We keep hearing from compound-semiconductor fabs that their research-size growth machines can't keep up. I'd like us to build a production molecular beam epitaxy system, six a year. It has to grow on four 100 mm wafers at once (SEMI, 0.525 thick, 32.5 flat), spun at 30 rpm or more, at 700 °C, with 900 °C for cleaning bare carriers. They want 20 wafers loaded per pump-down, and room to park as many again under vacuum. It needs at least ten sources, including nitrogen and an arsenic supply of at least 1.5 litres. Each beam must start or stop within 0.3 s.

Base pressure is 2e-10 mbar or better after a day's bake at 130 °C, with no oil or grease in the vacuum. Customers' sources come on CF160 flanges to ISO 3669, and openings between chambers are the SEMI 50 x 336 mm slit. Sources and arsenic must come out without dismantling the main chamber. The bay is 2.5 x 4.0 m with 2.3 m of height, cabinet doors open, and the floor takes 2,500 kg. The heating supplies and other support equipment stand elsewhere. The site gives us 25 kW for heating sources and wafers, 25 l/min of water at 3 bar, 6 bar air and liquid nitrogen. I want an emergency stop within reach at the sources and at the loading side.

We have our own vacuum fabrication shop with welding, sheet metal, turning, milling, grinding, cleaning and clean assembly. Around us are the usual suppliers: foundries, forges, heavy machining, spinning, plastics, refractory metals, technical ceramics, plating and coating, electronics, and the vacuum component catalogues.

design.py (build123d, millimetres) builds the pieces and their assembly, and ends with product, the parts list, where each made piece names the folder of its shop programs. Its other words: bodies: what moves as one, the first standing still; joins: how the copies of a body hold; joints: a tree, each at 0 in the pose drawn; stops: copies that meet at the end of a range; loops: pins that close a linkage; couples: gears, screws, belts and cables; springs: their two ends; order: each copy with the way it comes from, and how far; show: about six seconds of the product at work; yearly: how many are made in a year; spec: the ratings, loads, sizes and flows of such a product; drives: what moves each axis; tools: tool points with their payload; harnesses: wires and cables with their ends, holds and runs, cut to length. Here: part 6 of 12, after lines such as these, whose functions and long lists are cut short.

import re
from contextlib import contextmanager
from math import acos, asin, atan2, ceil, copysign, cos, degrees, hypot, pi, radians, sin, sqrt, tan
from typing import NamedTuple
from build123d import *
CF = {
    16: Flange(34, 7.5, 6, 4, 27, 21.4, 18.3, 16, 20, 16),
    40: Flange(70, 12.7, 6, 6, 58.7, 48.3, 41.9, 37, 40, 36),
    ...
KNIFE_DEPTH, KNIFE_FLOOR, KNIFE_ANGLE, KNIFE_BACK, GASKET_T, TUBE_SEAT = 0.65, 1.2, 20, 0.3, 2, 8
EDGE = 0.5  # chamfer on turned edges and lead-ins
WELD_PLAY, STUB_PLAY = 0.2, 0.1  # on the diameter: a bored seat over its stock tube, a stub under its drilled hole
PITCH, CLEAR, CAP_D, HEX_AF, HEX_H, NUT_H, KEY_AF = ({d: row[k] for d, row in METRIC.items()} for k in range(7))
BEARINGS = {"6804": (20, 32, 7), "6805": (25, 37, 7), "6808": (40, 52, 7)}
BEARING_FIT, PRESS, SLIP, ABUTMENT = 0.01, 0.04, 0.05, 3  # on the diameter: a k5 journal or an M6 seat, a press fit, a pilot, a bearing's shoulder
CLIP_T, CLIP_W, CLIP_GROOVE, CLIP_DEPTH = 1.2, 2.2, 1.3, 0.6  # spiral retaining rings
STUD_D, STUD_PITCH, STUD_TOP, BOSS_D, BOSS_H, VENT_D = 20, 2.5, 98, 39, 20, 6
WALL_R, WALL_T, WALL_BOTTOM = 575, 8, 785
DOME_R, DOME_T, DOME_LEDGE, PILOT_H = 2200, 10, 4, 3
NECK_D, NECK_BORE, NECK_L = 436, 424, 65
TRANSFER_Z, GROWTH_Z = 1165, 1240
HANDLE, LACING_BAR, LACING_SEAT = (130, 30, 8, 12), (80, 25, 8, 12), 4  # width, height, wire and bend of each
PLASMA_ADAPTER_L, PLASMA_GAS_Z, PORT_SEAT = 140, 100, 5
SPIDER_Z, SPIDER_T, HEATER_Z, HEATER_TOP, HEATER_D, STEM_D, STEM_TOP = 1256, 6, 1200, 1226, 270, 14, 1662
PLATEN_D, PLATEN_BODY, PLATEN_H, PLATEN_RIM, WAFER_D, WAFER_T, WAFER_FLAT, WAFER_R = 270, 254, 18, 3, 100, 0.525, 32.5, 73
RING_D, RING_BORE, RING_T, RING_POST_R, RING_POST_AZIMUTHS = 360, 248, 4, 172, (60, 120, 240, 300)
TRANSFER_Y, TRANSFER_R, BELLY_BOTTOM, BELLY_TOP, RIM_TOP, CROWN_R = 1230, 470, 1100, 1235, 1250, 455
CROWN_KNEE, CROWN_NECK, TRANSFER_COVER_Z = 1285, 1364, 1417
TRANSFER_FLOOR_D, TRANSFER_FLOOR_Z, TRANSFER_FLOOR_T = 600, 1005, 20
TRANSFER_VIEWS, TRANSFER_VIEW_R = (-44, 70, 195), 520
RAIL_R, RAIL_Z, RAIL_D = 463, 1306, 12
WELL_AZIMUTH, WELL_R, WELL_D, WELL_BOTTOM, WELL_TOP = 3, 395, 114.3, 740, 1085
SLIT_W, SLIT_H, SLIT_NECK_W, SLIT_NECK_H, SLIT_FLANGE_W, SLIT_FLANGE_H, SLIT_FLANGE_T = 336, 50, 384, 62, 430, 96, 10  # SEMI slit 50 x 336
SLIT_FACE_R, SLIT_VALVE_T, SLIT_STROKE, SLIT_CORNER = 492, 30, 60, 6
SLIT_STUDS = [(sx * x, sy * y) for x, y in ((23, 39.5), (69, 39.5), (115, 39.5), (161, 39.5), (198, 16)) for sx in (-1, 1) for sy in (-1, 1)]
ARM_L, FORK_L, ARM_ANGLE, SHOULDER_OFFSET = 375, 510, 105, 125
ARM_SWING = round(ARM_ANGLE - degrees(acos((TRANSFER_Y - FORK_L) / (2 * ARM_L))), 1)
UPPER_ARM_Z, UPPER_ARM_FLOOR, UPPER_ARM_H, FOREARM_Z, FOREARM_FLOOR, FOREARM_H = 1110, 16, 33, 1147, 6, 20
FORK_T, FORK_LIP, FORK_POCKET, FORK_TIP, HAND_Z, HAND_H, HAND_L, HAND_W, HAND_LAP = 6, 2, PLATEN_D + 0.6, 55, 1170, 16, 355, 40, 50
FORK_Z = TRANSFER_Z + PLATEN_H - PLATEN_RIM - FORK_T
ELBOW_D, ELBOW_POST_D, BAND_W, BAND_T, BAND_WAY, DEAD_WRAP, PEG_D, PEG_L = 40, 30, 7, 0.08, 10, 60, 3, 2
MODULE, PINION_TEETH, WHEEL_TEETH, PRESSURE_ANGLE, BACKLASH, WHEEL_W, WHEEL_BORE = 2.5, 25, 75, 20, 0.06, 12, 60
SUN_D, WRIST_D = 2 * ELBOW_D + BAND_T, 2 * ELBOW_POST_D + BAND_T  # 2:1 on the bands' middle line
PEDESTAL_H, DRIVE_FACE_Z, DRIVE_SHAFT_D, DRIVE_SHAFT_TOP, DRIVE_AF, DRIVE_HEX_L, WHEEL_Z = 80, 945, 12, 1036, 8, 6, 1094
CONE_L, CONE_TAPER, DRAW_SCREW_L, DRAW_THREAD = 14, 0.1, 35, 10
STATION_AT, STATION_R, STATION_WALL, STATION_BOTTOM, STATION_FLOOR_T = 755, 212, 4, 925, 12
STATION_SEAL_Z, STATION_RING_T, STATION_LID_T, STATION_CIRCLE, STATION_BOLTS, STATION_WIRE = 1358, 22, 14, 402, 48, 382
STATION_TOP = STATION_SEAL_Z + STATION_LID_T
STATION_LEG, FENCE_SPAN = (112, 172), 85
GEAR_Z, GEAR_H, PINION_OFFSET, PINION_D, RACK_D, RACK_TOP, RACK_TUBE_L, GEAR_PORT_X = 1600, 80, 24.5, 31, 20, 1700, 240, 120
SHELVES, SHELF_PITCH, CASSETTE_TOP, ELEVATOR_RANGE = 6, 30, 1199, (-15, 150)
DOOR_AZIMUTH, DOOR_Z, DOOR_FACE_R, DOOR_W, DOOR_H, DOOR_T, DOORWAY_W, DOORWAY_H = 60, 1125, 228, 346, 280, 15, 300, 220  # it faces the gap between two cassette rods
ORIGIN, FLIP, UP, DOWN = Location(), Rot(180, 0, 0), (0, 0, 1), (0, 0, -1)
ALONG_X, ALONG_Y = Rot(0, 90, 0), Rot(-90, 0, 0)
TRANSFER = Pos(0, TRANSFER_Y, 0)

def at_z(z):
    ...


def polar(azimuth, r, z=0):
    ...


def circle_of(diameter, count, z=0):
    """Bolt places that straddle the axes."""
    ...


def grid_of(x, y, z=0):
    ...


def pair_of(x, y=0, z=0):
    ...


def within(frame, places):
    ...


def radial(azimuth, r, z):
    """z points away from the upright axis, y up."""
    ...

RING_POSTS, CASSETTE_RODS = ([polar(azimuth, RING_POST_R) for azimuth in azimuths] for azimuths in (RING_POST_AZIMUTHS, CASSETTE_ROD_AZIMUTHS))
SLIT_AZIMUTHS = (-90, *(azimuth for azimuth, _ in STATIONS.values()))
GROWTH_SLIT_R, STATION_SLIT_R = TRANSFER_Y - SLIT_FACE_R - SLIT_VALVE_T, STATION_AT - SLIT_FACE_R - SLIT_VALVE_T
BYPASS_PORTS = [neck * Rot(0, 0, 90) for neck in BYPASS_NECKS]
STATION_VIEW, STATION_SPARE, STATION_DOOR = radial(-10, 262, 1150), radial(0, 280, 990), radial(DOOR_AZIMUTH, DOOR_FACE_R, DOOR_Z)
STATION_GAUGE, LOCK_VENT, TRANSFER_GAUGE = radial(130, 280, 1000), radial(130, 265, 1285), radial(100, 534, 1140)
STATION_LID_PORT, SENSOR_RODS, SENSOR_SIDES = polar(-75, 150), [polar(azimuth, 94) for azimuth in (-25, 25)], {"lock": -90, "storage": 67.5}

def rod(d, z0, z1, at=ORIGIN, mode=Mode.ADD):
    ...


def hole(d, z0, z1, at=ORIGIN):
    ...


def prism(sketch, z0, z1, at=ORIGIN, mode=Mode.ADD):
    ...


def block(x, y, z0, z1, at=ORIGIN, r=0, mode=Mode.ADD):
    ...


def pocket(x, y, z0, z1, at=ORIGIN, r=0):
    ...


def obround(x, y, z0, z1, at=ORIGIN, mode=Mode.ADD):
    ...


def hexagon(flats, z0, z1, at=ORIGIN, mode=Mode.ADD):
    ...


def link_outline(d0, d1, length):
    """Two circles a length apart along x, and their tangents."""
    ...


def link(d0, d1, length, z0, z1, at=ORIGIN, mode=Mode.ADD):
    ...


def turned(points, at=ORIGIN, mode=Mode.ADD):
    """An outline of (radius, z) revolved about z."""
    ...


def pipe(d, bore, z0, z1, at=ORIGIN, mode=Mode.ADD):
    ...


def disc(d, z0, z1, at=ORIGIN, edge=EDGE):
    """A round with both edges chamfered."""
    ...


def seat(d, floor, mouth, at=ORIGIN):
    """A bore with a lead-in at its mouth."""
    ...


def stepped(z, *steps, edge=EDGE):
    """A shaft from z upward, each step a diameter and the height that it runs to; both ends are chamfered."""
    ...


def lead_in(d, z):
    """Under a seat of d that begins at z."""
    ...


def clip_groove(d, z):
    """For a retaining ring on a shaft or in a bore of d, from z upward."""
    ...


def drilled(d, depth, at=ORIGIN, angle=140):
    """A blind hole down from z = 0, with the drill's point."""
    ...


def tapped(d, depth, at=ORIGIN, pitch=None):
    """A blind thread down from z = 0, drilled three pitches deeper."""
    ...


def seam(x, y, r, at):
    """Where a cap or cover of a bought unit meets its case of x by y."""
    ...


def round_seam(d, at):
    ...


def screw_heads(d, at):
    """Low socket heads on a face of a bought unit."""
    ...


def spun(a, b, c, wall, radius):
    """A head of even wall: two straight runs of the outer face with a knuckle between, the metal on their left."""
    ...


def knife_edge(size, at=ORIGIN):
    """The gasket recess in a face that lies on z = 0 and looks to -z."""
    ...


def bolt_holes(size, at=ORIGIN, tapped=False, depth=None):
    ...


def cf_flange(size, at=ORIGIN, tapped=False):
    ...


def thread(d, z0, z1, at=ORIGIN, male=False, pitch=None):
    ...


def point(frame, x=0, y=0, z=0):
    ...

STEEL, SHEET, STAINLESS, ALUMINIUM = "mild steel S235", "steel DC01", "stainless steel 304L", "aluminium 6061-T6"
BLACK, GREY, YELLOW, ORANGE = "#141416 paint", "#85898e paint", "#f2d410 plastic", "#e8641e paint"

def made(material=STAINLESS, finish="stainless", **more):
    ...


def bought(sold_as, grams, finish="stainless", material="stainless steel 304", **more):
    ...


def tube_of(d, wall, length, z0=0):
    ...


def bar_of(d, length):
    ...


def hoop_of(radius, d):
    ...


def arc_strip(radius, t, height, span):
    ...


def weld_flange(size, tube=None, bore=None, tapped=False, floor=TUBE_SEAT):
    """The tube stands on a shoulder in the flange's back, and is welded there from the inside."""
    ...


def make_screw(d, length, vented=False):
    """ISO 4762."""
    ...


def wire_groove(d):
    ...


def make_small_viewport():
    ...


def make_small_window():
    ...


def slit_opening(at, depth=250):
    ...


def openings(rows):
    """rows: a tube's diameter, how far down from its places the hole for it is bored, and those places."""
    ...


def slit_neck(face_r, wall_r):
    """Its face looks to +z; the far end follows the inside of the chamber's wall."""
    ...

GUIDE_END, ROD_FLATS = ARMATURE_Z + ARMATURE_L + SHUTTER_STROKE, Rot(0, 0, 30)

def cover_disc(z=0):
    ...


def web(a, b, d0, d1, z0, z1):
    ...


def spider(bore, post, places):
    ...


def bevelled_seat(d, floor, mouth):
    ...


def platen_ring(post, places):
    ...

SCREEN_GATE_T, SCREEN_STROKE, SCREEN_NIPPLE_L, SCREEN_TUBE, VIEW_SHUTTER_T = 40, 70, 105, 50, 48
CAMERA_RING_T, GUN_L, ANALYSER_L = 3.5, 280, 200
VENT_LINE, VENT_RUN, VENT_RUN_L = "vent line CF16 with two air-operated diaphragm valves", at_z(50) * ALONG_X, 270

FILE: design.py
@bought("viewport shutter CF100 with rotary air actuator", 200, BLACK, "aluminium")
def make_viewport_shutter_actuator():
    with BuildPart() as actuator:
        block(44, 36, -108, -82, at_z(VIEW_SHUTTER_T / 2) * ALONG_Y, r=4)
        rod(12, VIEW_SHUTTER_T / 2, 80, Pos(0, -95, 0))
        hole(6.1, -88, -82, at_z(VIEW_SHUTTER_T / 2) * ALONG_Y)
    return actuator.part


@bought("viewport shutter CF100 with rotary air actuator", 70)
def make_viewport_flap():
    with BuildPart() as flap:
        rod(6, -88, 55, at_z(VIEW_SHUTTER_T / 2) * ALONG_Y)
        obround(94, 72, -0.5, 0.5, at_z(VIEW_SHUTTER_T / 2) * Plane.YZ.location)
    return flap.part


FLUX_GAUGE = "retractable beam flux gauge CF63 on a lead screw slide, stroke 250, with stepper and magnetic feedthrough, 24 V 28 W"
FLUX_STROKE, FLUX_GUIDE_L, FLUX_TAIL, FLUX_NUT_L, FLUX_HEAD_Z = 250, 220, 130, 40, -272


@bought(FLUX_GAUGE, 6500)
def make_flux_gauge():
    with BuildPart() as gauge:
        block(116, 205, 0, 58, Pos(0, -32, 0), r=5)
        pocket(6, 170, 14, 44, pair_of(57, -32))
        pocket(116, 1.5, 57, 58, [Pos(0, y, 0) for y in (-75, 60)])
        turned([(0, 58), (35, 58), (35, 66), (25, 100), (25, 135), (0, 135)])
        block(30, 20, 58, 70, Pos(-35, -62, 0), r=3)
        screw_heads(7, [Pos(x, y, 58) for x in (-48, 48) for y in (-125, -85)])
        seam(116, 205, 5, at_z(8))
        rod(CF[40].outside, 135, 160)
        hexagon(10, 160, 164, circle_of(CF[40].circle, CF[40].bolts))
        knife_edge(63)
        bolt_holes(63)
        hole(19, CF[63].thick, 58, circle_of(CF[63].circle, CF[63].bolts))
        rod(40, -FLUX_GUIDE_L, 5)
        hole(24.1, -FLUX_GUIDE_L, 0)
        hole(32.1, FLUX_TAIL - FLUX_NUT_L - FLUX_STROKE, FLUX_TAIL)
    return gauge.part


@bought(FLUX_GAUGE, 450)
def make_flux_probe():
    with BuildPart() as probe:  # drawn back it lies outside the beams; run in, its ion gauge stands under the wafers' circle
        stepped(FLUX_HEAD_Z - 50, (36, FLUX_HEAD_Z), (24, FLUX_TAIL - FLUX_NUT_L), (32, FLUX_TAIL))
        pocket(24, 36, FLUX_HEAD_Z - 44, FLUX_HEAD_Z - 6)
        hole(21, FLUX_HEAD_Z, FLUX_TAIL)
    return probe.part


@bought("phosphor screen window CF63, 59 clear, lead glass", 1000)
def make_phosphor_screen():
    with BuildPart() as screen:
        add(make_small_viewport())
        add(make_small_window())
    return screen.part


@bought("diffraction electron gun CF63, 15 kV, with deflection coils and its cable", 3900, "chrome")
def make_electron_gun():
    with BuildPart() as gun:  # the reflected beam clears every bore by 8, and meets the screen 6 over its middle
        cf_flange(63)
        rod(30, -50, 5)
        rod(64, 5, 60)
        disc(100, 60, GUN_L, edge=3)
        block(36, 50, GUN_L, GUN_L + 30, r=5)
        round_seam(100, [at_z(76), at_z(GUN_L - 12)])
        screw_heads(6, circle_of(80, 4, GUN_L))
        hexagon(14, -2, 14, radial(-90, 50, 95))
        hole(12, -50, 60)
    return gun.part


@bought("residual gas analyser CF40, 200 u, 24 V 60 W", 2100)
def make_gas_analyser():
    with BuildPart() as analyser:
        cf_flange(40)
        rod(28, -60, 5)
        rod(38, 5, 90)
        block(80, 80, 90, ANALYSER_L, r=6)
    return analyser.part


@made()
def make_gauge_adapter():
    return weld_flange(100, CF[40].tube, CF[40].bore, floor=CF[100].thick - PORT_SEAT)


@bought("nude ion gauge CF40, 24 V 16 W", 560)
def make_ion_gauge():
    with BuildPart() as gauge:
        cf_flange(40)
        rod(22, -60, 5)
        rod(38, 5, 70)
        round_seam(38, [at_z(30), at_z(60)])
    return gauge.part


@bought("vacuum gauge CF16, wide range, 24 V 2 W", 320)
def make_duct_gauge():
    with BuildPart() as gauge:
        cf_flange(16)
        turned([(0, 5), (9, 5), (9, 36), (18, 36), (18, 62), (20, 62), (20, 72), (12, 78), (0, 78)])
        hexagon(37, 42, 58)
        round_seam(40, at_z(66))
    return gauge.part


@bought("all-metal vent valve CF16 on a tee", 900)
def make_vent_valve():
    branch = at_z(45) * Rot(0, 0, 22) * Rot(0, -90, 0)
    with BuildPart() as valve:
        cf_flange(16)
        rod(19, 5, 110)
        rod(34, 110, 125)
        hexagon(14, 125, 142)
        round_seam(34, [at_z(117), branch * at_z(32)])
        screw_heads(6, circle_of(CF[16].circle, CF[16].bolts, 125))
        turned([(0, 0), (8, 0), (8, 25), (17, 25), (17, 40), (14, 40), (14, 72), (22, 72), (22, 84), (15, 84), (15, 100), (0, 100)], branch)
        rod(46, -20, 20, branch * at_z(118) * ALONG_X)
        hexagon(20, 20, 30, branch * at_z(118) * ALONG_X)
        rod(14, -62, 0, branch * at_z(124) * ALONG_Y)
        hexagon(18, -62, -50, branch * at_z(124) * ALONG_Y)
        hole(14, 0, 100)
    return valve.part


@bought(VENT_LINE, 750)
def make_vent_line():
    with BuildPart() as line:
        cf_flange(16)
        rod(19, 5, 36)
        block(28, 28, 36, 64, r=4)
        rod(19, 0, VENT_RUN_L, VENT_RUN)
        hexagon(27, 0, 18, [VENT_RUN * at_z(z) for z in (30, 100, 245)])
        hole(12, 0, 58)
        hole(4, 0, VENT_RUN_L, VENT_RUN)
    return line.part


@bought(VENT_LINE, 330, ORANGE, "aluminium")
def make_vent_actuator():
    with BuildPart() as actuator:
        block(44, 44, 0, 40, [VENT_RUN * at_z(z) for z in (150, 194)], r=5)
        rod(36, 190, 194, VENT_RUN)
        screw_heads(9, [VENT_RUN * radial(180, 22, z) for z in (170, 214)])
        hole(19, 150, 234, VENT_RUN)
    return actuator.part


@bought("getter pump CF160, 1000 l/s, heater 24 V 200 W", 7200)
def make_lid_pump():
    with BuildPart() as pump:
        cf_flange(160)
        rod(110, -140, 5)  # getter cartridge
        rod(16, 5, 62)
        block(8, 60, 22, 44, pair_of(50))
        pocket(8, 44, 22, 36, pair_of(50))
    return pump.part


# ---------------------------------------------------------------- transfer chamber

SLIT_VALVE = "slit valve 50 x 336, thin pattern, metal-sealed to the air, with air cylinder"
SLIT_UP, SLIT_FACES = at_z(SLIT_VALVE_T / 2) * ALONG_Y, [FLIP, at_z(SLIT_VALVE_T)]
STUD_PLACES = [Pos(x, y, 0) for x, y in SLIT_STUDS]
STUD_L = SLIT_FLANGE_T + 6
WELL = polar(WELL_AZIMUTH, WELL_R)
DRIVE_PORTS = [ORIGIN, Pos(0, SHOULDER_OFFSET, 0)]
TRANSFER_PUMP = Pos(165, 115, 0)
PEDESTAL_SCREWS = circle_of(96, 4)
CROWN_SLOPE = (CROWN_NECK - CROWN_KNEE) / (CROWN_R - NECK_D / 2)
# Outer faces of the two heads: start, knee, end, wall and knuckle
DISH = (TRANSFER_FLOOR_D / 2 - 15, TRANSFER_FLOOR_Z - 18), (TRANSFER_R, BELLY_BOTTOM - 42), (TRANSFER_R, BELLY_BOTTOM), WALL_T, 45
CROWN = (CROWN_R, RIM_TOP), (CROWN_R, CROWN_KNEE), (NECK_D / 2 - 15, CROWN_NECK + 15 * CROWN_SLOPE), WALL_T, 35
TRANSFER_OPENINGS = [
    (CF[63].tube, 100, [radial(azimuth, TRANSFER_VIEW_R, TRANSFER_Z) for azimuth in TRANSFER_VIEWS]),
    (CF[40].tube, 100, [TRANSFER_GAUGE]),
    (CF[40].tube, 200, [TRANSFER.inverse() * BYPASS_PORTS[1]]),
]
PEDESTAL_TAP = 9
CORD_D, CORD_GROOVE_W, CORD_GROOVE = 3.5, 4.6, 2.7  # O-rings, squeezed 23%
SLIT_RING = (SLIT_W + 22, SLIT_H + 12, 12)


def cord_groove(width, height, radius, at=ORIGIN):
    """In a face on z = 0 that looks to +z."""
    with BuildSketch() as groove:
        RectangleRounded(width + CORD_GROOVE_W, height + CORD_GROOVE_W, radius + CORD_GROOVE_W / 2)
        RectangleRounded(width - CORD_GROOVE_W, height - CORD_GROOVE_W, radius - CORD_GROOVE_W / 2, mode=Mode.SUBTRACT)
    prism(groove.sketch, -CORD_GROOVE, 0, at, Mode.SUBTRACT)


def cord_ring(width, height, radius):
    z = CORD_D / 2 - CORD_GROOVE
    with BuildPart() as seal:
        with BuildLine(Plane.XY.offset(z)):
            FilletPolyline(*[(sx * width / 2, sy * height / 2) for sx, sy in ((1, -1), (1, 1), (-1, 1), (-1, -1))], radius=radius, close=True)
        with BuildSketch(Plane.XZ):
            with Locations((width / 2, z)):
                Circle(CORD_D / 2)
        sweep()
    return seal.part


@made()
def make_transfer_shell():
    with BuildPart() as shell:
        pipe(2 * TRANSFER_R, 2 * (TRANSFER_R - WALL_T), BELLY_BOTTOM, BELLY_TOP)
        slit_opening([radial(azimuth, SLIT_FACE_R, TRANSFER_Z) for azimuth in SLIT_AZIMUTHS])
        openings(TRANSFER_OPENINGS)
    return shell.part


@made()
def make_transfer_dish():
    with BuildPart() as dish:
        spun(*DISH)
        hole(TRANSFER_FLOOR_D + WELD_PLAY, WELL_BOTTOM, BELLY_BOTTOM)
        hole(WELL_D + WELD_PLAY, WELL_BOTTOM, WELL_TOP, WELL)
    return dish.part


@made()
def make_transfer_floor():
    with BuildPart() as floor:
        rod(TRANSFER_FLOOR_D, -TRANSFER_FLOOR_T, 0)
        hole(CF[63].tube + WELD_PLAY, -TRANSFER_FLOOR_T, 0, DRIVE_PORTS)
        hole(CF[100].tube + WELD_PLAY, -TRANSFER_FLOOR_T, 0, TRANSFER_PUMP)
        tapped(6, PEDESTAL_TAP, PEDESTAL_SCREWS)
    return floor.part


@made()
def make_transfer_rim():
    with BuildPart() as rim:
        turned([(CROWN_R - WALL_T, BELLY_TOP), (TRANSFER_R, BELLY_TOP), (TRANSFER_R, RIM_TOP - 2), (TRANSFER_R - 2, RIM_TOP), (CROWN_R - WALL_T, RIM_TOP)])
    return rim.part


@made()
def make_transfer_crown():
    with BuildPart() as crown:
        spun(*CROWN)
        hole(NECK_D + WELD_PLAY, RIM_TOP, TRANSFER_COVER_Z)
    return crown.part


@made()
def make_transfer_slit_neck():
    return slit_neck(SLIT_FACE_R, TRANSFER_R - WALL_T)


@made()
def make_transfer_cover():
    with BuildPart() as cover:
        cover_disc()
    return cover.part


def wire_bow(width, height, d, bend):
    with BuildPart() as bow:
        with BuildLine(Plane.YZ):
            FilletPolyline((-width / 2, 0), (-width / 2, height), (width / 2, height), (width / 2, 0), radius=bend)
        with BuildSketch(Plane.XY):
            with Locations((0, -width / 2)):
                Circle(d / 2)
        sweep()
    return bow.part


@made()
def make_cover_handle():
    return wire_bow(*HANDLE)

@made()
def make_lacing_bar():
    return wire_bow(*LACING_BAR)  # cables are tied to it


@made()
def make_guard_rail():
    return hoop_of(RAIL_R, RAIL_D)


@made()
def make_rail_stanchion():
    return bar_of(10, RAIL_Z - RAIL_D / 2 - RIM_TOP)


@made()
def make_pump_well():
    return tube_of(WELL_D, 3, WELL_TOP - WELL_BOTTOM)


@bought("weld-in getter base 114 with its heater 24 V 100 W", 600, threads=thread(12, 0, 14, male=True))
def make_getter_base():
    with BuildPart() as base:
        rod(WELL_D, -6, 0)
        rod(12, 0, 14)
        rod(22, -34, -6)
    return base.part


@bought("screw-on getter cartridge 70 x 160, 400 l/s", 1300, threads=thread(12, 0, 18))
def make_getter_cartridge():
    with BuildPart() as cartridge:  # it is changed through the cover
        rod(70, 0, 160)
        hole(12, 0, 18)
    return cartridge.part


@bought(SLIT_VALVE, 8600, threads=thread(6, -STUD_L, 0, STUD_PLACES, True) + thread(6, SLIT_VALVE_T, SLIT_VALVE_T + STUD_L, STUD_PLACES, True))
def make_slit_valve_body():
    with BuildPart() as body:
        obround(SLIT_FLANGE_W, SLIT_FLANGE_H, 0, SLIT_VALVE_T)
        block(364, SLIT_VALVE_T, -105, 0, SLIT_UP)
        rod(6, -STUD_L, SLIT_VALVE_T + STUD_L, STUD_PLACES)
        pocket(SLIT_W, SLIT_H, 0, SLIT_VALVE_T, r=1)
        pocket(SLIT_W + 10.4, 14.2, -SLIT_STROKE - 31, 31, SLIT_UP)
        hole(12.2, -105, 0, SLIT_UP)
        cord_groove(*SLIT_RING, SLIT_FACES)
        block(200, 46, -210, -105, SLIT_UP, r=5)  # actuator
        hole(12.2, -202, -105, SLIT_UP)
    return body.part


@bought("spring-energised metal seal 358 x 62, section 3.4, aluminium jacket", 25, "aluminium", "aluminium")
def make_slit_seal():
    width, height, radius = SLIT_RING
    with BuildPart() as seal:  # as crushed: twenty studs at 6 kN give it 145 N a mm
        block(width + CORD_D, height + CORD_D, -CORD_GROOVE, 0, r=radius + CORD_D / 2)
        pocket(width - CORD_D, height - CORD_D, -CORD_GROOVE, 0, r=radius - CORD_D / 2)
    return seal.part


@bought(SLIT_VALVE, 1650)
def make_slit_valve_gate():
    with BuildPart() as gate:
        block(SLIT_W + 10, 14, -SLIT_STROKE - 31, 31 - SLIT_STROKE, SLIT_UP)
        rod(12, -200, -SLIT_STROKE, SLIT_UP)
    return gate.part


# ---------------------------------------------------------------- robot

ROBOT_DRIVE = "geared servo motor 48 V 100 W, 50:1, on a magnetic rotary feedthrough CF63"
PEDESTAL_TOP = TRANSFER_FLOOR_Z + PEDESTAL_H
(HUB_JOURNAL, PEDESTAL_BORE, SHOULDER_W), (PIVOT_D, PIVOT_BORE, PIVOT_W) = BEARINGS["6805"], BEARINGS["6804"]
PIVOT_JOURNAL, POST_SEAT = PIVOT_D + BEARING_FIT, PIVOT_D + BEARING_FIT - PRESS
PEDESTAL_SEAT, PIVOT_SEAT = PEDESTAL_BORE - BEARING_FIT, PIVOT_BORE - BEARING_FIT
UPPER_DECK, FORE_DECK = UPPER_ARM_Z + UPPER_ARM_FLOOR, FOREARM_Z + FOREARM_FLOOR
SHOULDER_BEARINGS = TRANSFER_FLOOR_Z + 20, PEDESTAL_TOP - SHOULDER_W
HAND_TOP = HAND_Z + HAND_H
ELBOW_BEARINGS, WRIST_BEARINGS = (UPPER_DECK, FORE_DECK - 2 * PIVOT_W), (FORE_DECK, HAND_TOP - 2 - PIVOT_W)  # the wrist's stand 24 apart: 440 N on each
PEDESTAL_FOOT, PEDESTAL_NECK, PEDESTAL_VENT, STEADY_T = 12, 56, radial(0, 30, 16), 10
ARM_PILOT, FORK_PILOT, SUN_PILOT, INNER_SHAFT_D, SOCKET_PILOT, RING_RELIEF = 36, 40, 22, 18, 8.2, 8
ARM_SINK, HAND_SINK, SUN_SINK, SINK_D, SUN_SINK_D, SUN_SLOT, WRIST_SLOT = 5, 10, 3, 8, 10, 5.5, 6.5
ARM_SCREWS, ELBOW_SCREWS, HAND_SCREWS, SUN_SCREWS, PULLEY_SCREWS, PULLEY_TAP = circle_of(48, 4), circle_of(46, 3), circle_of(50, 4), circle_of(38, 4), pair_of(4.5), 8
FORK_SCREWS = within(Pos(HAND_L - HAND_LAP / 2 - FORK_L, 0, 0), grid_of(16, 11))  # from the platen's centre
CONE_TOP, DRAW_SCREW_Z = DRIVE_SHAFT_TOP - DRIVE_HEX_L, DRIVE_SHAFT_TOP - DRAW_THREAD + DRAW_SCREW_L
SOCKET_END, SOCKET_L, ELBOW_POST_TOP = CONE_TOP - CONE_L + 1, CONE_L + DRIVE_HEX_L, FORE_DECK - PIVOT_W
ELBOW_BAND_Z, WRIST_BAND_Z = UPPER_DECK + 1.5, FORE_DECK + 2


def band_ends(d0, d1, turn0, turn1):
    """Each stage has two open bands, one over the other, that wind opposite ways and are pegged to both pulleys. Gives the azimuths of
    the lower and the upper band's pegs with the arm drawn in; after the pulleys' whole turn a band still has DEAD_WRAP on each."""
    tangent = degrees(acos((d0 - d1) / 2 / ARM_L))
    return [(side * (tangent + DEAD_WRAP + max(0, -side * turn0)), side * (tangent - DEAD_WRAP - max(0, side * turn1))) for side in (-1, 1)]


def pegs(ends, pulley, d, z, turn):
    return [radial(azimuths[pulley] + turn, d / 2, z + (tier + 0.5) * BAND_W) for tier, azimuths in enumerate(ends)]


ELBOW_ENDS, WRIST_ENDS = band_ends(SUN_D, ELBOW_D, ARM_SWING, 2 * ARM_SWING), band_ends(ELBOW_POST_D, WRIST_D, -2 * ARM_SWING, -ARM_SWING)
SUN_PEGS, HUB_PEGS = pegs(ELBOW_ENDS, 0, SUN_D, ELBOW_BAND_Z, ARM_ANGLE - 90), pegs(ELBOW_ENDS, 1, ELBOW_D, ELBOW_BAND_Z, 2 * ARM_ANGLE)
PULLEY_PEGS, WRIST_PEGS = pegs(WRIST_ENDS, 0, ELBOW_POST_D, WRIST_BAND_Z, 0), pegs(WRIST_ENDS, 1, WRIST_D, WRIST_BAND_Z, -ARM_ANGLE)
SUN_SPLIT, WRIST_SPLIT, SUN_TOP = ELBOW_BAND_Z + BAND_W, WRIST_BAND_Z + BAND_W, ELBOW_BAND_Z + 2 * BAND_W + EDGE
SUN_TOMMY, WRIST_TOMMY = pair_of(32, z=SUN_TOP), radial(180 - ARM_ANGLE, WRIST_D / 2, WRIST_SPLIT + BAND_W / 2)  # for the spanner that draws the bands taut


@bought(ROBOT_DRIVE, 4800)
def make_robot_drive():
    with BuildPart() as case:
        cf_flange(63)
        rod(70, 5, 60)
        rod(96, 60, 225)
        round_seam(96, [at_z(80), at_z(210)])
        screw_heads(7, [radial(azimuth, 48, 70) for azimuth in range(45, 360, 90)])
        hole(DRIVE_SHAFT_D + 0.1, 0, 60)
        hole(40.2, 30, 60)
    return case.part


@bought(ROBOT_DRIVE, 300, YELLOW, "ABS")
def make_robot_encoder():
    with BuildPart() as cap:
        rod(108, 225, 258)
        rod(60, 258, 280)
    return cap.part


def cone_radius(z):
    return (DRIVE_SHAFT_D - CONE_TAPER * (z - CONE_TOP + CONE_L)) / 2


@bought(ROBOT_DRIVE, 400, threads=thread(5, 0, DRAW_THREAD + 3, at_z(DRIVE_FACE_Z - DRIVE_SHAFT_TOP)))
def make_robot_drive_shaft():
    tip, cone = DRIVE_FACE_Z - DRIVE_SHAFT_TOP, DRIVE_FACE_Z - CONE_TOP
    with BuildPart() as shaft:
        turned([(0, cone), (cone_radius(CONE_TOP), cone), (DRIVE_SHAFT_D / 2, cone + CONE_L), (DRIVE_SHAFT_D / 2, 60), (0, 60)])
        hexagon(DRIVE_AF, tip, cone, ROD_FLATS)
        rod(40, 30, 60)
        hole(5, tip, tip + DRAW_THREAD + 3)
    return shaft.part


@made()
def make_robot_pedestal():
    low, high = (z - TRANSFER_FLOOR_Z for z in SHOULDER_BEARINGS)
    with BuildPart() as pedestal:
        stepped(-PILOT_H, (CF[63].bore - STUB_PLAY, 0), (112, PEDESTAL_FOOT), (60, PEDESTAL_H - STEADY_T), (PEDESTAL_NECK + 1.5 * PRESS, PEDESTAL_H))
        hole(PEDESTAL_BORE - 2 * ABUTMENT, 0, PEDESTAL_H)
        seat(PEDESTAL_SEAT, low + SHOULDER_W, -PILOT_H)
        seat(PEDESTAL_SEAT, high, PEDESTAL_H)
        hole(CLEAR[6], 0, PEDESTAL_FOOT, PEDESTAL_SCREWS)
        hole(VENT_D, -15, 1, PEDESTAL_VENT)
    return pedestal.part


@made()
def make_pulley_steady():
    with BuildPart() as steady:  # it takes the teeth's force off the feedthrough
        link(76, 46, SHOULDER_OFFSET, -STEADY_T, 0)
        hole(PEDESTAL_NECK, -STEADY_T, 0)
        hole(PIVOT_BORE - ABUTMENT, -STEADY_T, 0, Pos(SHOULDER_OFFSET, 0, 0))
        hole(PIVOT_SEAT, -PIVOT_W, 0, Pos(SHOULDER_OFFSET, 0, 0))
    return steady.part


@made()
def make_shoulder_hub():
    end = SHOULDER_BEARINGS[0] - 4
    with BuildPart() as hub:
        lead_in(WHEEL_BORE + 1.5 * PRESS, WHEEL_Z)
        stepped(end, (HUB_JOURNAL + BEARING_FIT, PEDESTAL_TOP), (HUB_JOURNAL + ABUTMENT, WHEEL_Z), (WHEEL_BORE + 1.5 * PRESS, WHEEL_Z + WHEEL_W), (66, UPPER_ARM_Z), (ARM_PILOT - SLIP, UPPER_DECK))
        hole(INNER_SHAFT_D + 1, end, UPPER_DECK)
        hole(PIVOT_BORE - ABUTMENT, UPPER_DECK - PIVOT_W - 1, UPPER_DECK)  # clears the bearing's inner ring
        seat(PIVOT_SEAT, UPPER_DECK - PIVOT_W, UPPER_DECK)
        clip_groove(HUB_JOURNAL, SHOULDER_BEARINGS[0] - CLIP_GROOVE)
        tapped(4, PULLEY_TAP + 1, within(at_z(UPPER_ARM_Z), ARM_SCREWS))
    return hub.part


def driven_pulley(bearing_top, z0, *steps):
    """A pulley or gear blank on a shaft, which hangs in one bearing. A screw draws its cone of 1:10 onto the feedthrough's with 5 kN:
    that carries 21 N m without play, and the hexagon behind it only finds the angle."""
    with BuildPart() as pulley:
        stepped(SOCKET_END, (INNER_SHAFT_D, bearing_top - PIVOT_W), (PIVOT_JOURNAL, bearing_top), (PIVOT_D + ABUTMENT, z0), *steps)
        drilled(SOCKET_PILOT, SOCKET_L + 4, at_z(SOCKET_END) * FLIP)
        turned([(0, SOCKET_END), *[(cone_radius(z), z) for z in (SOCKET_END, SOCKET_END + CONE_L)], (0, SOCKET_END + CONE_L)], mode=Mode.SUBTRACT)
        hexagon(DRIVE_AF + SLIP, SOCKET_END, SOCKET_END + SOCKET_L, ROD_FLATS, Mode.SUBTRACT)
        hole(CLEAR[5], SOCKET_END, DRAW_SCREW_Z)
        hole(CLEAR[10], DRAW_SCREW_Z, steps[-1][1])
    return pulley.part


def cut_teeth(teeth, z0, z1):
    """Involute gaps in a blank; a tooth stands on x."""
    pitch, angle = MODULE * teeth / 2, radians(PRESSURE_ANGLE)
    base, root, tip = pitch * cos(angle), pitch - 1.25 * MODULE, pitch + 1.2 * MODULE
    flank = []
    for r in (max(base, pitch - MODULE), pitch, tip):
        roll = acos(base / r)
        half = (pi * MODULE / 2 + BACKLASH) / (2 * pitch) + tan(roll) - roll - tan(angle) + angle
        flank.append((r * cos(half), r * sin(half)))
    with BuildSketch() as gap:
        with BuildLine():
            Polyline((root, 0), (root, MODULE / 3), flank[0])
            ThreePointArc(*flank)
            Line(flank[-1], (tip, 0))
            mirror(about=Plane.XZ)
        make_face()
    prism(gap.sketch, z0, z1, circle_of(0, teeth), Mode.SUBTRACT)


@made(finish="titanium")
def make_shoulder_pinion():
    low, high = WHEEL_Z - 1, WHEEL_Z + WHEEL_W + 1
    with BuildPart() as pinion:  # it runs dry on a carbon coat
        add(driven_pulley(PEDESTAL_TOP, low, (MODULE * (PINION_TEETH + 2), high)))
        cut_teeth(PINION_TEETH, low, high)
    return pinion.part


@made()
def make_shoulder_wheel():
    with BuildPart() as wheel:
        disc(MODULE * (WHEEL_TEETH + 2), 0, WHEEL_W)
        seat(WHEEL_BORE, 0, WHEEL_W)
        cut_teeth(WHEEL_TEETH, 0, WHEEL_W)
    return wheel.part


@made()
def make_sun_shaft():
    low = ELBOW_BAND_Z - EDGE
    with BuildPart() as sun:
        add(driven_pulley(UPPER_DECK, low, (SUN_D, SUN_SPLIT), (SUN_PILOT - SLIP, SUN_TOP)))
        hole(4, low, SUN_SPLIT, SUN_SCREWS)
        drilled(PEG_D, PEG_L, SUN_PEGS[0], 118)
    return sun.part


@made()
def make_sun_tension_ring():
    with BuildPart() as ring:  # it holds the upper band; turned against the sun and screwed fast, it draws both taut with 80 N
        pipe(SUN_D, SUN_PILOT, SUN_SPLIT, SUN_TOP)
        hole(SUN_SLOT, SUN_SPLIT, SUN_TOP, SUN_SCREWS)
        hole(SUN_SINK_D, SUN_TOP - SUN_SINK, SUN_TOP, SUN_SCREWS)
        hole(SUN_SLOT, SUN_SPLIT - SUN_TOP, 0, SUN_TOMMY)
        drilled(PEG_D, PEG_L, SUN_PEGS[1], 118)
    return ring.part


def band_room(near, far, root, rib):
    """Room for two pulleys and their bands; the rib between the runs (x and half width of its ends) keeps the arm stiff."""
    with BuildSketch() as room:
        add(link_outline(near + BAND_WAY, far + BAND_WAY, ARM_L))
        with Locations((ARM_L if near > far else 0, 0)):
            Circle(root / 2)
        with BuildSketch(mode=Mode.SUBTRACT) as island:
            Polygon(*[(x, -y) for x, y in rib], *reversed(rib), align=None)
            fillet(island.vertices(), 4)
    return room.sketch


UPPER_ARM_ROOM, FOREARM_ROOM = (2 * ELBOW_D, ELBOW_D, 56, ((50, 32), (ARM_L - 40, 17))), (ELBOW_POST_D, 2 * ELBOW_POST_D, 56, ((40, 9), (ARM_L - 60, 5)))


def robot_arm(near, far, floor, height, room, root_screws):
    tip, land = Pos(ARM_L, 0, 0), PIVOT_D + ABUTMENT
    with BuildPart() as arm:
        link(near, far, ARM_L, 0, height)
        rod(room[2] + 8, 0, height)
        prism(band_room(*room), floor, height, mode=Mode.SUBTRACT)
        hole(ARM_PILOT, 0, floor)
        hole(CLEAR[4], 0, floor, root_screws)
        hole(POST_SEAT, 0, floor, tip)
        pipe(land + 2 * RING_RELIEF, land, floor - EDGE, floor, tip, Mode.SUBTRACT)  # under the bearing's outer ring
    return arm.part


@made(ALUMINIUM, "aluminium")
def make_upper_arm():
    with BuildPart() as arm:
        add(robot_arm(102, 66, UPPER_ARM_FLOOR, UPPER_ARM_H, UPPER_ARM_ROOM, ARM_SCREWS))
        hole(SINK_D, UPPER_ARM_FLOOR - ARM_SINK, UPPER_ARM_FLOOR, ARM_SCREWS)
    return arm.part


@made()
def make_forearm():
    return robot_arm(52, 80, FOREARM_FLOOR, FOREARM_H, FOREARM_ROOM, ELBOW_SCREWS)


def pivot_post(under, top):
    stepped(under - 2.5, (PIVOT_BORE, under), (PIVOT_JOURNAL, top))


def pivot_seats(bottom, top, bearings):
    hole(PIVOT_BORE - ABUTMENT, bottom, top)
    seat(PIVOT_SEAT, bearings[0] + PIVOT_W, bottom)
    seat(PIVOT_SEAT, bearings[1], top)


@made()
def make_elbow_post():
    with BuildPart() as post:
        pivot_post(UPPER_ARM_Z, ELBOW_POST_TOP)
        tapped(4, PULLEY_TAP, within(at_z(ELBOW_POST_TOP), PULLEY_SCREWS))
    return post.part


PULLEY_SCREW_Z = ELBOW_POST_TOP + 13


@made()
def make_elbow_pulley():
    top = HAND_Z
    with BuildPart() as pulley:  # screwed on the post, it draws the elbow's bearings together
        stepped(ELBOW_POST_TOP, (PIVOT_JOURNAL, FORE_DECK), (PIVOT_D + ABUTMENT, WRIST_BAND_Z - EDGE), (ELBOW_POST_D, top))
        hole(CLEAR[4], ELBOW_POST_TOP, top, PULLEY_SCREWS)
        hole(CAP_D[4] + EDGE, PULLEY_SCREW_Z, top, PULLEY_SCREWS)
        drilled(PEG_D, PEG_L, PULLEY_PEGS, 118)
    return pulley.part


HUB_FLANGE_T = 5


@made()
def make_elbow_hub():
    with BuildPart() as hub:
        stepped(UPPER_DECK + 1, (ELBOW_D, FOREARM_Z - HUB_FLANGE_T), (54, FOREARM_Z), (ARM_PILOT - SLIP, FORE_DECK))
        pivot_seats(UPPER_DECK + 1, FORE_DECK, ELBOW_BEARINGS)
        hole(4, FOREARM_Z - HUB_FLANGE_T, FOREARM_Z, ELBOW_SCREWS)
        drilled(PEG_D, PEG_L, HUB_PEGS, 118)
    return hub.part


@made()
def make_wrist_post():
    with BuildPart() as post:
        pivot_post(FOREARM_Z, WRIST_BEARINGS[1] + PIVOT_W + PILOT_H)
        clip_groove(PIVOT_D, WRIST_BEARINGS[1] + PIVOT_W)
    return post.part


@made()
def make_wrist_hub():
    with BuildPart() as hub:
        stepped(FORE_DECK + 1, (WRIST_D, WRIST_SPLIT), (FORK_PILOT - SLIP, HAND_TOP))
        pivot_seats(FORE_DECK + 1, HAND_TOP, WRIST_BEARINGS)
        hole(4, FORE_DECK + 1, WRIST_SPLIT, HAND_SCREWS)
        drilled(PEG_D, PEG_L, WRIST_PEGS[0], 118)
    return hub.part


@made()
def make_wrist_tension_ring():
    with BuildPart() as ring:  # it holds the upper band and is turned to draw both taut; the stem's screws clamp it
        pipe(WRIST_D, FORK_PILOT, WRIST_SPLIT, HAND_Z)
        hole(WRIST_SLOT, WRIST_SPLIT, HAND_Z, HAND_SCREWS)
        drilled(PEG_D, PEG_L, [WRIST_PEGS[1], WRIST_TOMMY], 118)
    return ring.part


@made(ALUMINIUM, "aluminium")
def make_fork_stem():
    with BuildPart() as stem:
        link(68, HAND_W, HAND_L, 0, HAND_H)
        pocket(HAND_W, 2 * HAND_W, 0, HAND_H, Pos(HAND_L + HAND_W / 2, 0, 0))
        pocket(2 * HAND_LAP, 2 * HAND_W, 0, FORK_Z + FORK_T - HAND_Z, Pos(HAND_L, 0, 0))
        hole(FORK_PILOT, 0, HAND_H)
        hole(CLEAR[4], 0, HAND_H, HAND_SCREWS)
        hole(SINK_D, HAND_H - HAND_SINK, HAND_H, HAND_SCREWS)
        hole(4, 0, HAND_H, within(Pos(FORK_L, 0, 0), FORK_SCREWS))
    return stem.part


def fork_outline():
    tang, yoke = HAND_L - HAND_LAP + EDGE - FORK_L, -PLATEN_BODY / 2
    with BuildSketch() as outline:
        Polygon((tang, -HAND_W / 2), (yoke, -HAND_W / 2), (yoke, HAND_W / 2), (tang, HAND_W / 2), align=None)
        with Locations((100, 0)):
            SlotCenterToCenter(200, PLATEN_BODY + 30)
            SlotCenterToCenter(200, PLATEN_BODY + 6, mode=Mode.SUBTRACT)
        with Locations((FORK_TIP, 0)):
            Rectangle(400, 400, align=(Align.MIN, Align.CENTER), mode=Mode.SUBTRACT)
    return outline.sketch


@made("molybdenum", "titanium")
def make_robot_fork():
    with BuildPart() as fork:  # its pocket reaches past the platen's middle, and so holds the rim all ways
        prism(fork_outline(), 0, FORK_T)
        bevelled_seat(FORK_POCKET, FORK_T - FORK_LIP, FORK_T)
        hole(CLEAR[4], 0, FORK_T, FORK_SCREWS)
    return fork.part


def band_pair(d0, d1, ends):
    """The pegs that are welded on the bands' ends are left off"""
    tangent = degrees(acos((d0 - d1) / 2 / ARM_L))

    def on(x, d, azimuth):
        return x + d / 2 * cos(radians(azimuth)), d / 2 * sin(radians(azimuth))

    with BuildPart() as bands:
        for tier, (first, last) in enumerate(ends):
            leaves = tangent if tier else -tangent
            with BuildSketch(Plane.XY.offset(tier * BAND_W)):
                with BuildLine():
                    for t in (0, 2 * BAND_T):
                        CenterArc((0, 0), (d0 + t) / 2, min(first, leaves), abs(first - leaves))
                        Line(on(0, d0 + t, leaves), on(ARM_L, d1 + t, leaves))
                        CenterArc((ARM_L, 0), (d1 + t) / 2, min(last, leaves), abs(last - leaves))
                    for x, d, azimuth in ((0, d0, first), (ARM_L, d1, last)):
                        Line(on(x, d, azimuth), on(x, d + 2 * BAND_T, azimuth))
                make_face()
            extrude(amount=BAND_W, dir=UP)
    return bands.part


@bought("pair of steel drive bands 7 x 0.08 for pulleys 80 and 40, with a welded peg at each end", 5, material="stainless spring steel 301", flexible=True)
def make_elbow_band():
    return band_pair(SUN_D, ELBOW_D, ELBOW_ENDS)  # 660 MPa at the drive's peak, bending included


@bought("pair of steel drive bands 7 x 0.08 for pulleys 30 and 60, with a welded peg at each end", 5, material="stainless spring steel 301", flexible=True)
def make_wrist_band():
    return band_pair(ELBOW_POST_D, WRIST_D, WRIST_ENDS)  # they hold the wrist with 520 N m a radian


# ---------------------------------------------------------------- lock and storage station

ELEVATOR_DRIVE = "geared servo motor 48 V 200 W with brake, 25:1, on a magnetic rotary feedthrough CF40"
RACK_SET = "round rack 20 and pinion 31, module 1, dry lubricated, its tapped ends vented"  # 9 + 15.5 between their axes
LOCK_PUMP = "turbo-drag pump CF100, 260 l/s, water cooled, with drive 48 V 200 W and vent valve"
STATION_PUMP_L, PUMP_VENT, PUMP_WATER = 388, Pos(100, 0, 78), [Pos(x, 80, 98) for x in (22, 40)]
STATION_PORT_H, STATION_PROBE_H, STATION_PROBE_L, EARTH_SOCKET, EARTH_SOCKET_L = 75, 150, 200, radial(19, STATION_R, 1300), 48
SENSOR_ROD_D, SWITCH_ARM, ROD_STAY_W, ROD_STAY_T, ROD_STAY_SPAN = 12, 38, 32, 6, 66
GEAR_BOTTOM, GEAR_TOP, PINION_FLOOR, GEAR_SEAT_X = GEAR_Z - GEAR_H / 2, GEAR_Z + GEAR_H / 2, GEAR_Z - 18, 80
GEAR_PORTS = [Pos(0, -PINION_OFFSET, 0) * radial(azimuth, GEAR_PORT_X, GEAR_Z) for azimuth in (0, 180)]
RACK_BUSH_D, RACK_BUSH_L, COLLAR_L, RACK_TAP, RACK_MAGNET_L = 26, 15, 15, 20, 60
TOWER_D, TOWER_CAP_D, TOWER_CAP_L, TOWER_WALL, TOWER_FLOOR, TOWER_END_T = 110, 76.1, 160, 2, 17, 4
NECK_FOOT_D, NECK_FOOT_H, NECK_WAIST, NECK_TAP = 170, 25, 140, 12
GEAR_BOSS, GEAR_VENT, GEAR_VENT_D, PINION_ROOM, GEAR_SHAFT_BORE = (172, 52, 56), Pos(0, 35, 0), 20, (22, 44, 10), 12
CASSETTE_ROD_D, STATION_TAP, LID_SINK, LID_SINK_D = 8, 13, 6, 11
PINION_AF, PLAIN_BUSH_L = 8.5, 12
CASSETTE_GUIDE, GUIDE_SEAT = polar(-50, 168), 6  # a rod that hangs from the lid keeps the cassette's heading within 0.1 degrees
DOOR_RING, DOOR_NECK, DOOR_FLANGE_T, DOORWAY_R = (DOORWAY_W + 10, DOORWAY_H + 10, 25), (DOORWAY_W + 12, DOORWAY_H + 12), 12, 20
DOOR_SWITCH = Pos(-160, -128, 0)
STATION_OPENINGS = [(CF[63].tube, 100, [STATION_VIEW]), (CF[40].tube, 100, [STATION_SPARE, STATION_GAUGE])]
LOCK_OPENINGS = [*STATION_OPENINGS, (CF[16].tube, 100, [LOCK_VENT])]


def station_shell(door):
    with BuildPart() as shell:
        pipe(2 * STATION_R, 2 * (STATION_R - STATION_WALL), STATION_BOTTOM + STATION_FLOOR_T, STATION_SEAL_Z - STATION_RING_T)
        slit_opening(radial(180, STATION_SLIT_R, TRANSFER_Z), STATION_SLIT_R)
        openings(LOCK_OPENINGS if door else STATION_OPENINGS)
        if door:
            pocket(*[side + WELD_PLAY for side in DOOR_NECK], -DOOR_FACE_R, 0, STATION_DOOR, r=DOORWAY_R + 6)
    return shell.part


@made()
def make_lock_shell():
    return station_shell(True)


@made()
def make_storage_shell():
    return station_shell(False)


@made()
def make_station_floor():
    return tube_of(2 * STATION_R, STATION_R - CF[100].tube / 2 - WELD_PLAY, STATION_FLOOR_T)


@made()
def make_station_ring():
    with BuildPart() as ring:
        pipe(2 * STATION_R, RING_D + 10, -STATION_RING_T, 0)
        wire_groove(STATION_WIRE)
        tapped(6, STATION_TAP, circle_of(STATION_CIRCLE, STATION_BOLTS))
    return ring.part


@made()
def make_station_slit_neck():
    return slit_neck(STATION_SLIT_R, STATION_R - STATION_WALL)


@made()
def make_station_lid():
    with BuildPart() as lid:
        pipe(2 * STATION_R, CF[100].bore, 0, STATION_LID_T)
        hole(CF[40].tube + WELD_PLAY, 0, STATION_LID_T, STATION_LID_PORT)
        drilled(CASSETTE_ROD_D + STUB_PLAY, GUIDE_SEAT, CASSETTE_GUIDE * FLIP)
        hole(CLEAR[6], 0, STATION_LID_T, circle_of(STATION_CIRCLE, STATION_BOLTS))
        hole(LID_SINK_D, STATION_LID_T - LID_SINK, STATION_LID_T, circle_of(STATION_CIRCLE, STATION_BOLTS))
    return lid.part


@made()
def make_lid_fence():
    return arc_strip(STATION_R - 3, 3, 58, FENCE_SPAN)


@made()
def make_lid_bracket():
    with BuildPart() as bracket:
        block(8, 170, 0, 50)
        hole(14, -4, 4, [Pos(0, y, 30) * ALONG_X for y in (-60, 60)])  # for slings
    return bracket.part


@made()
def make_tower_neck():
    f, low = CF[100], STATION_TOP - GEAR_BOTTOM
    with BuildPart() as neck:
        stepped(low, (NECK_FOOT_D, low + NECK_FOOT_H), (NECK_WAIST, -f.thick), (f.outside, 0))
        hole(f.bore, low, 0)
        hole(NECK_WAIST - 10, low, -30)
        knife_edge(100, FLIP)
        tapped(f.thread, NECK_TAP, circle_of(f.circle, f.bolts))
    return neck.part


def gear_waist():
    with BuildSketch() as waist:
        Circle(CF[100].outside / 2)
        with Locations((0, -PINION_OFFSET)):
            Rectangle(*GEAR_BOSS[:2])
        fillet([corner for corner in waist.vertices() if abs(corner.X) < GEAR_BOSS[0] / 2 - 1], 9.5)
    return waist.sketch


@made()
def make_gear_housing():
    width, length, corner = PINION_ROOM
    with BuildPart() as housing:
        disc(CF[100].outside, GEAR_BOTTOM, GEAR_TOP)
        prism(gear_waist(), GEAR_Z - GEAR_BOSS[2] / 2, GEAR_Z + GEAR_BOSS[2] / 2)
        knife_edge(100, [at_z(GEAR_BOTTOM), at_z(GEAR_TOP) * FLIP])
        bolt_holes(100, at_z(GEAR_BOTTOM), depth=GEAR_H)
        hole(RACK_BUSH_D, GEAR_BOTTOM, GEAR_TOP)
        hole(GEAR_VENT_D, GEAR_BOTTOM, GEAR_TOP, GEAR_VENT)
        pocket(width, length, PINION_FLOOR, GEAR_TOP, Pos(0, -PINION_OFFSET, 0), r=corner)
        hole(GEAR_SHAFT_BORE, -GEAR_PORT_X, 0, GEAR_PORTS)
        hole(CF[40].tube + WELD_PLAY, GEAR_SEAT_X - GEAR_PORT_X, 0, GEAR_PORTS)
    return housing.part


@made()
def make_tower_foot_flange():
    with BuildPart() as flange:
        add(weld_flange(100, TOWER_D, RACK_BUSH_D, floor=TOWER_FLOOR))
        hole(GEAR_VENT_D, 0, TOWER_FLOOR, GEAR_VENT)
    return flange.part


@made()
def make_rack_tube():
    return tube_of(TOWER_D, TOWER_WALL, RACK_TUBE_L - TOWER_FLOOR - TUBE_SEAT, TOWER_FLOOR)


@made()
def make_tower_head_flange():
    return weld_flange(100, TOWER_D, tapped=True)


@made()
def make_tower_cap_flange():
    return weld_flange(100, TOWER_CAP_D, TOWER_CAP_D - 2 * TOWER_WALL)


@made()
def make_tower_cap():
    return tube_of(TOWER_CAP_D, TOWER_WALL, TOWER_CAP_L - TOWER_END_T - TUBE_SEAT, TUBE_SEAT)


@made()
def make_tower_cap_end():
    return bar_of(TOWER_CAP_D, TOWER_END_T)


@made("bronze CuSn12", "bronze")
def make_rack_bush():
    with BuildPart() as bush:
        disc(RACK_BUSH_D + PRESS, 0, RACK_BUSH_L)
        hole(RACK_D + 2 * SLIP, 0, RACK_BUSH_L)
    return bush.part


@made("bronze CuSn12", "bronze")
def make_plain_bush():
    with BuildPart() as bush:  # beside the pinion, and on the cassette's guide rod
        disc(GEAR_SHAFT_BORE + PRESS, 0, PLAIN_BUSH_L, edge=0.3)
        hole(PINION_AF, 0, PLAIN_BUSH_L)
    return bush.part


@bought("clamp collar 20 x 42 x 15, slit, with its screw, stainless", 115)
def make_stop_collar():
    with BuildPart() as collar:
        disc(42, 0, COLLAR_L)
        hole(RACK_D, 0, COLLAR_L)
        pocket(21, 1.6, 0, COLLAR_L, Pos(11, 0, 0))
        hole(9, 6, 21, Pos(15, 0, COLLAR_L / 2) * ALONG_Y)
        add(Pos(15, 6, COLLAR_L / 2) * ALONG_Y * make_screw(5, 16))
    return collar.part


@bought(RACK_SET, 1200, threads=thread(8, 0, RACK_TAP, [at_z(CASSETTE_TOP + SPIDER_T), at_z(RACK_TOP - RACK_TAP)]))
def make_elevator_rack():
    with BuildPart() as rack:
        rod(RACK_D, CASSETTE_TOP + SPIDER_T, RACK_TOP)
        hole(8, 0, RACK_TAP, [at_z(CASSETTE_TOP + SPIDER_T), at_z(RACK_TOP - RACK_TAP)])
    return rack.part


@bought("SmCo rod magnet 20 x 60 in a welded can, stud M8", 150, "nickel", threads=thread(8, -12, 0, male=True))
def make_rack_magnet():
    with BuildPart() as magnet:  # it works the reed switches through the tower's wall
        disc(RACK_D, 0, RACK_MAGNET_L)
        rod(8, -12, 0)
    return magnet.part


@bought(RACK_SET, 60)
def make_elevator_pinion():
    with BuildPart() as pinion:
        rod(PINION_D - 2.5, -GEAR_PORT_X - 7, 7 - GEAR_PORT_X)
        hexagon(PINION_AF - PRESS, -GEAR_PORT_X - 7, 7 - GEAR_PORT_X, mode=Mode.SUBTRACT)
    return pinion.part


@bought(ELEVATOR_DRIVE, 2300)
def make_elevator_gearhead():
    with BuildPart() as case:
        cf_flange(40)
        rod(36, 5, 60)
        rod(46, 42, 54)
        block(56, 56, 60, 140, r=8)
        hole(16, 68, 126, grid_of(26, 26))
        rod(42, 140, 165)
        round_seam(42, at_z(150))
        screw_heads(6, grid_of(21, 21, 140))
        hole(10.1, 0, 80)
    return case.part


@bought(ELEVATOR_DRIVE, 1750, BLACK, "aluminium")
def make_elevator_motor():
    with BuildPart() as motor:
        block(58, 58, 165, 255, r=5)
        block(54, 54, 255, 290, r=5)  # brake
        seam(58, 58, 5, [at_z(171), at_z(248)])
        screw_heads(6, grid_of(20, 20, 290))
        block(16, 36, 175, 225, Pos(-35, 0, 0), r=4)  # terminal cover
        screw_heads(4, within(radial(180, 43, 200), grid_of(10, 19)))
    return motor.part


@bought(ELEVATOR_DRIVE, 130)
def make_elevator_shaft():
    with BuildPart() as shaft:  # its end runs in a bush 17 beyond the pinion: at 600 N it bears 120 MPa and bends 0.07
        rod(10, 7 - GEAR_PORT_X, 80)
        hexagon(PINION_AF, -GEAR_PORT_X - 7, 0)
        disc(PINION_AF - 2 * SLIP, -GEAR_PORT_X - PINION_ROOM[0] / 2 - PLAIN_BUSH_L - 1, -GEAR_PORT_X)
    return shaft.part


@made()
def make_sensor_rod():
    return bar_of(SENSOR_ROD_D, 620)


@made()
def make_rod_stay():
    with BuildPart() as stay:
        add(Rot(0, 0, -ROD_STAY_SPAN / 2) * arc_strip(CF[100].outside / 2, ROD_STAY_W, ROD_STAY_T, ROD_STAY_SPAN))
        hole(SENSOR_ROD_D + 2 * WELD_PLAY, 0, ROD_STAY_T, SENSOR_RODS)
    return stay.part


@bought("reed home switch 24 V, on an arm with a clip for a rod of 12", 20, "#e07818 plastic", "PA6")
def make_home_switch():
    with BuildPart() as switch:
        link(20, 12, SWITCH_ARM, 0, 6)
        block(32, 20, 0, 14, Pos(SWITCH_ARM, 3, 0), r=3)
        hole(SENSOR_ROD_D, 0, 6)
    return switch.part


@bought("reed limit switch 24 V, adjustable, with a clip for a rod of 12", 40, "black plastic", "PA6")
def make_limit_switch():
    with BuildPart() as switch:
        block(60, 20, 0, 20, Pos(19, 0, 0), r=3)
        rod(10, 49, 62, at_z(10) * ALONG_X)
        rod(18, 62, 70, at_z(10) * ALONG_X)
        hole(SENSOR_ROD_D, 0, 20)
    return switch.part

@bought("type K thermocouple 3 x 200 on a CF40 flange, with its lead", 450)
def make_station_thermocouple():
    with BuildPart() as probe:
        cf_flange(40)
        hexagon(19, CF[40].thick, 30)
        rod(10, 5, STATION_PROBE_H)
        rod(3, -STATION_PROBE_L, 5)  # it hangs beside the platens
    return probe.part


@bought("weld-on earthing socket for a wrist strap, with its lead", 22)
def make_earthing_socket():
    with BuildPart() as socket:
        stepped(0, (16, 2), (6, 14), (10, 38), (7, EARTH_SOCKET_L))
    return socket.part


@made()
def make_cassette_top():
    with BuildPart() as top:
        add(spider(CLEAR[8], CASSETTE_ROD_D + WELD_PLAY, CASSETTE_RODS))
        web((0, 0), point(CASSETTE_GUIDE)[:2], 56, GEAR_SHAFT_BORE + 12, 0, SPIDER_T)
        hole(CLEAR[8], 0, SPIDER_T)
        hole(GEAR_SHAFT_BORE, 0, SPIDER_T, CASSETTE_GUIDE)
    return top.part


@made()
def make_cassette_shelf():
    return platen_ring(CASSETTE_ROD_D + WELD_PLAY, CASSETTE_RODS)
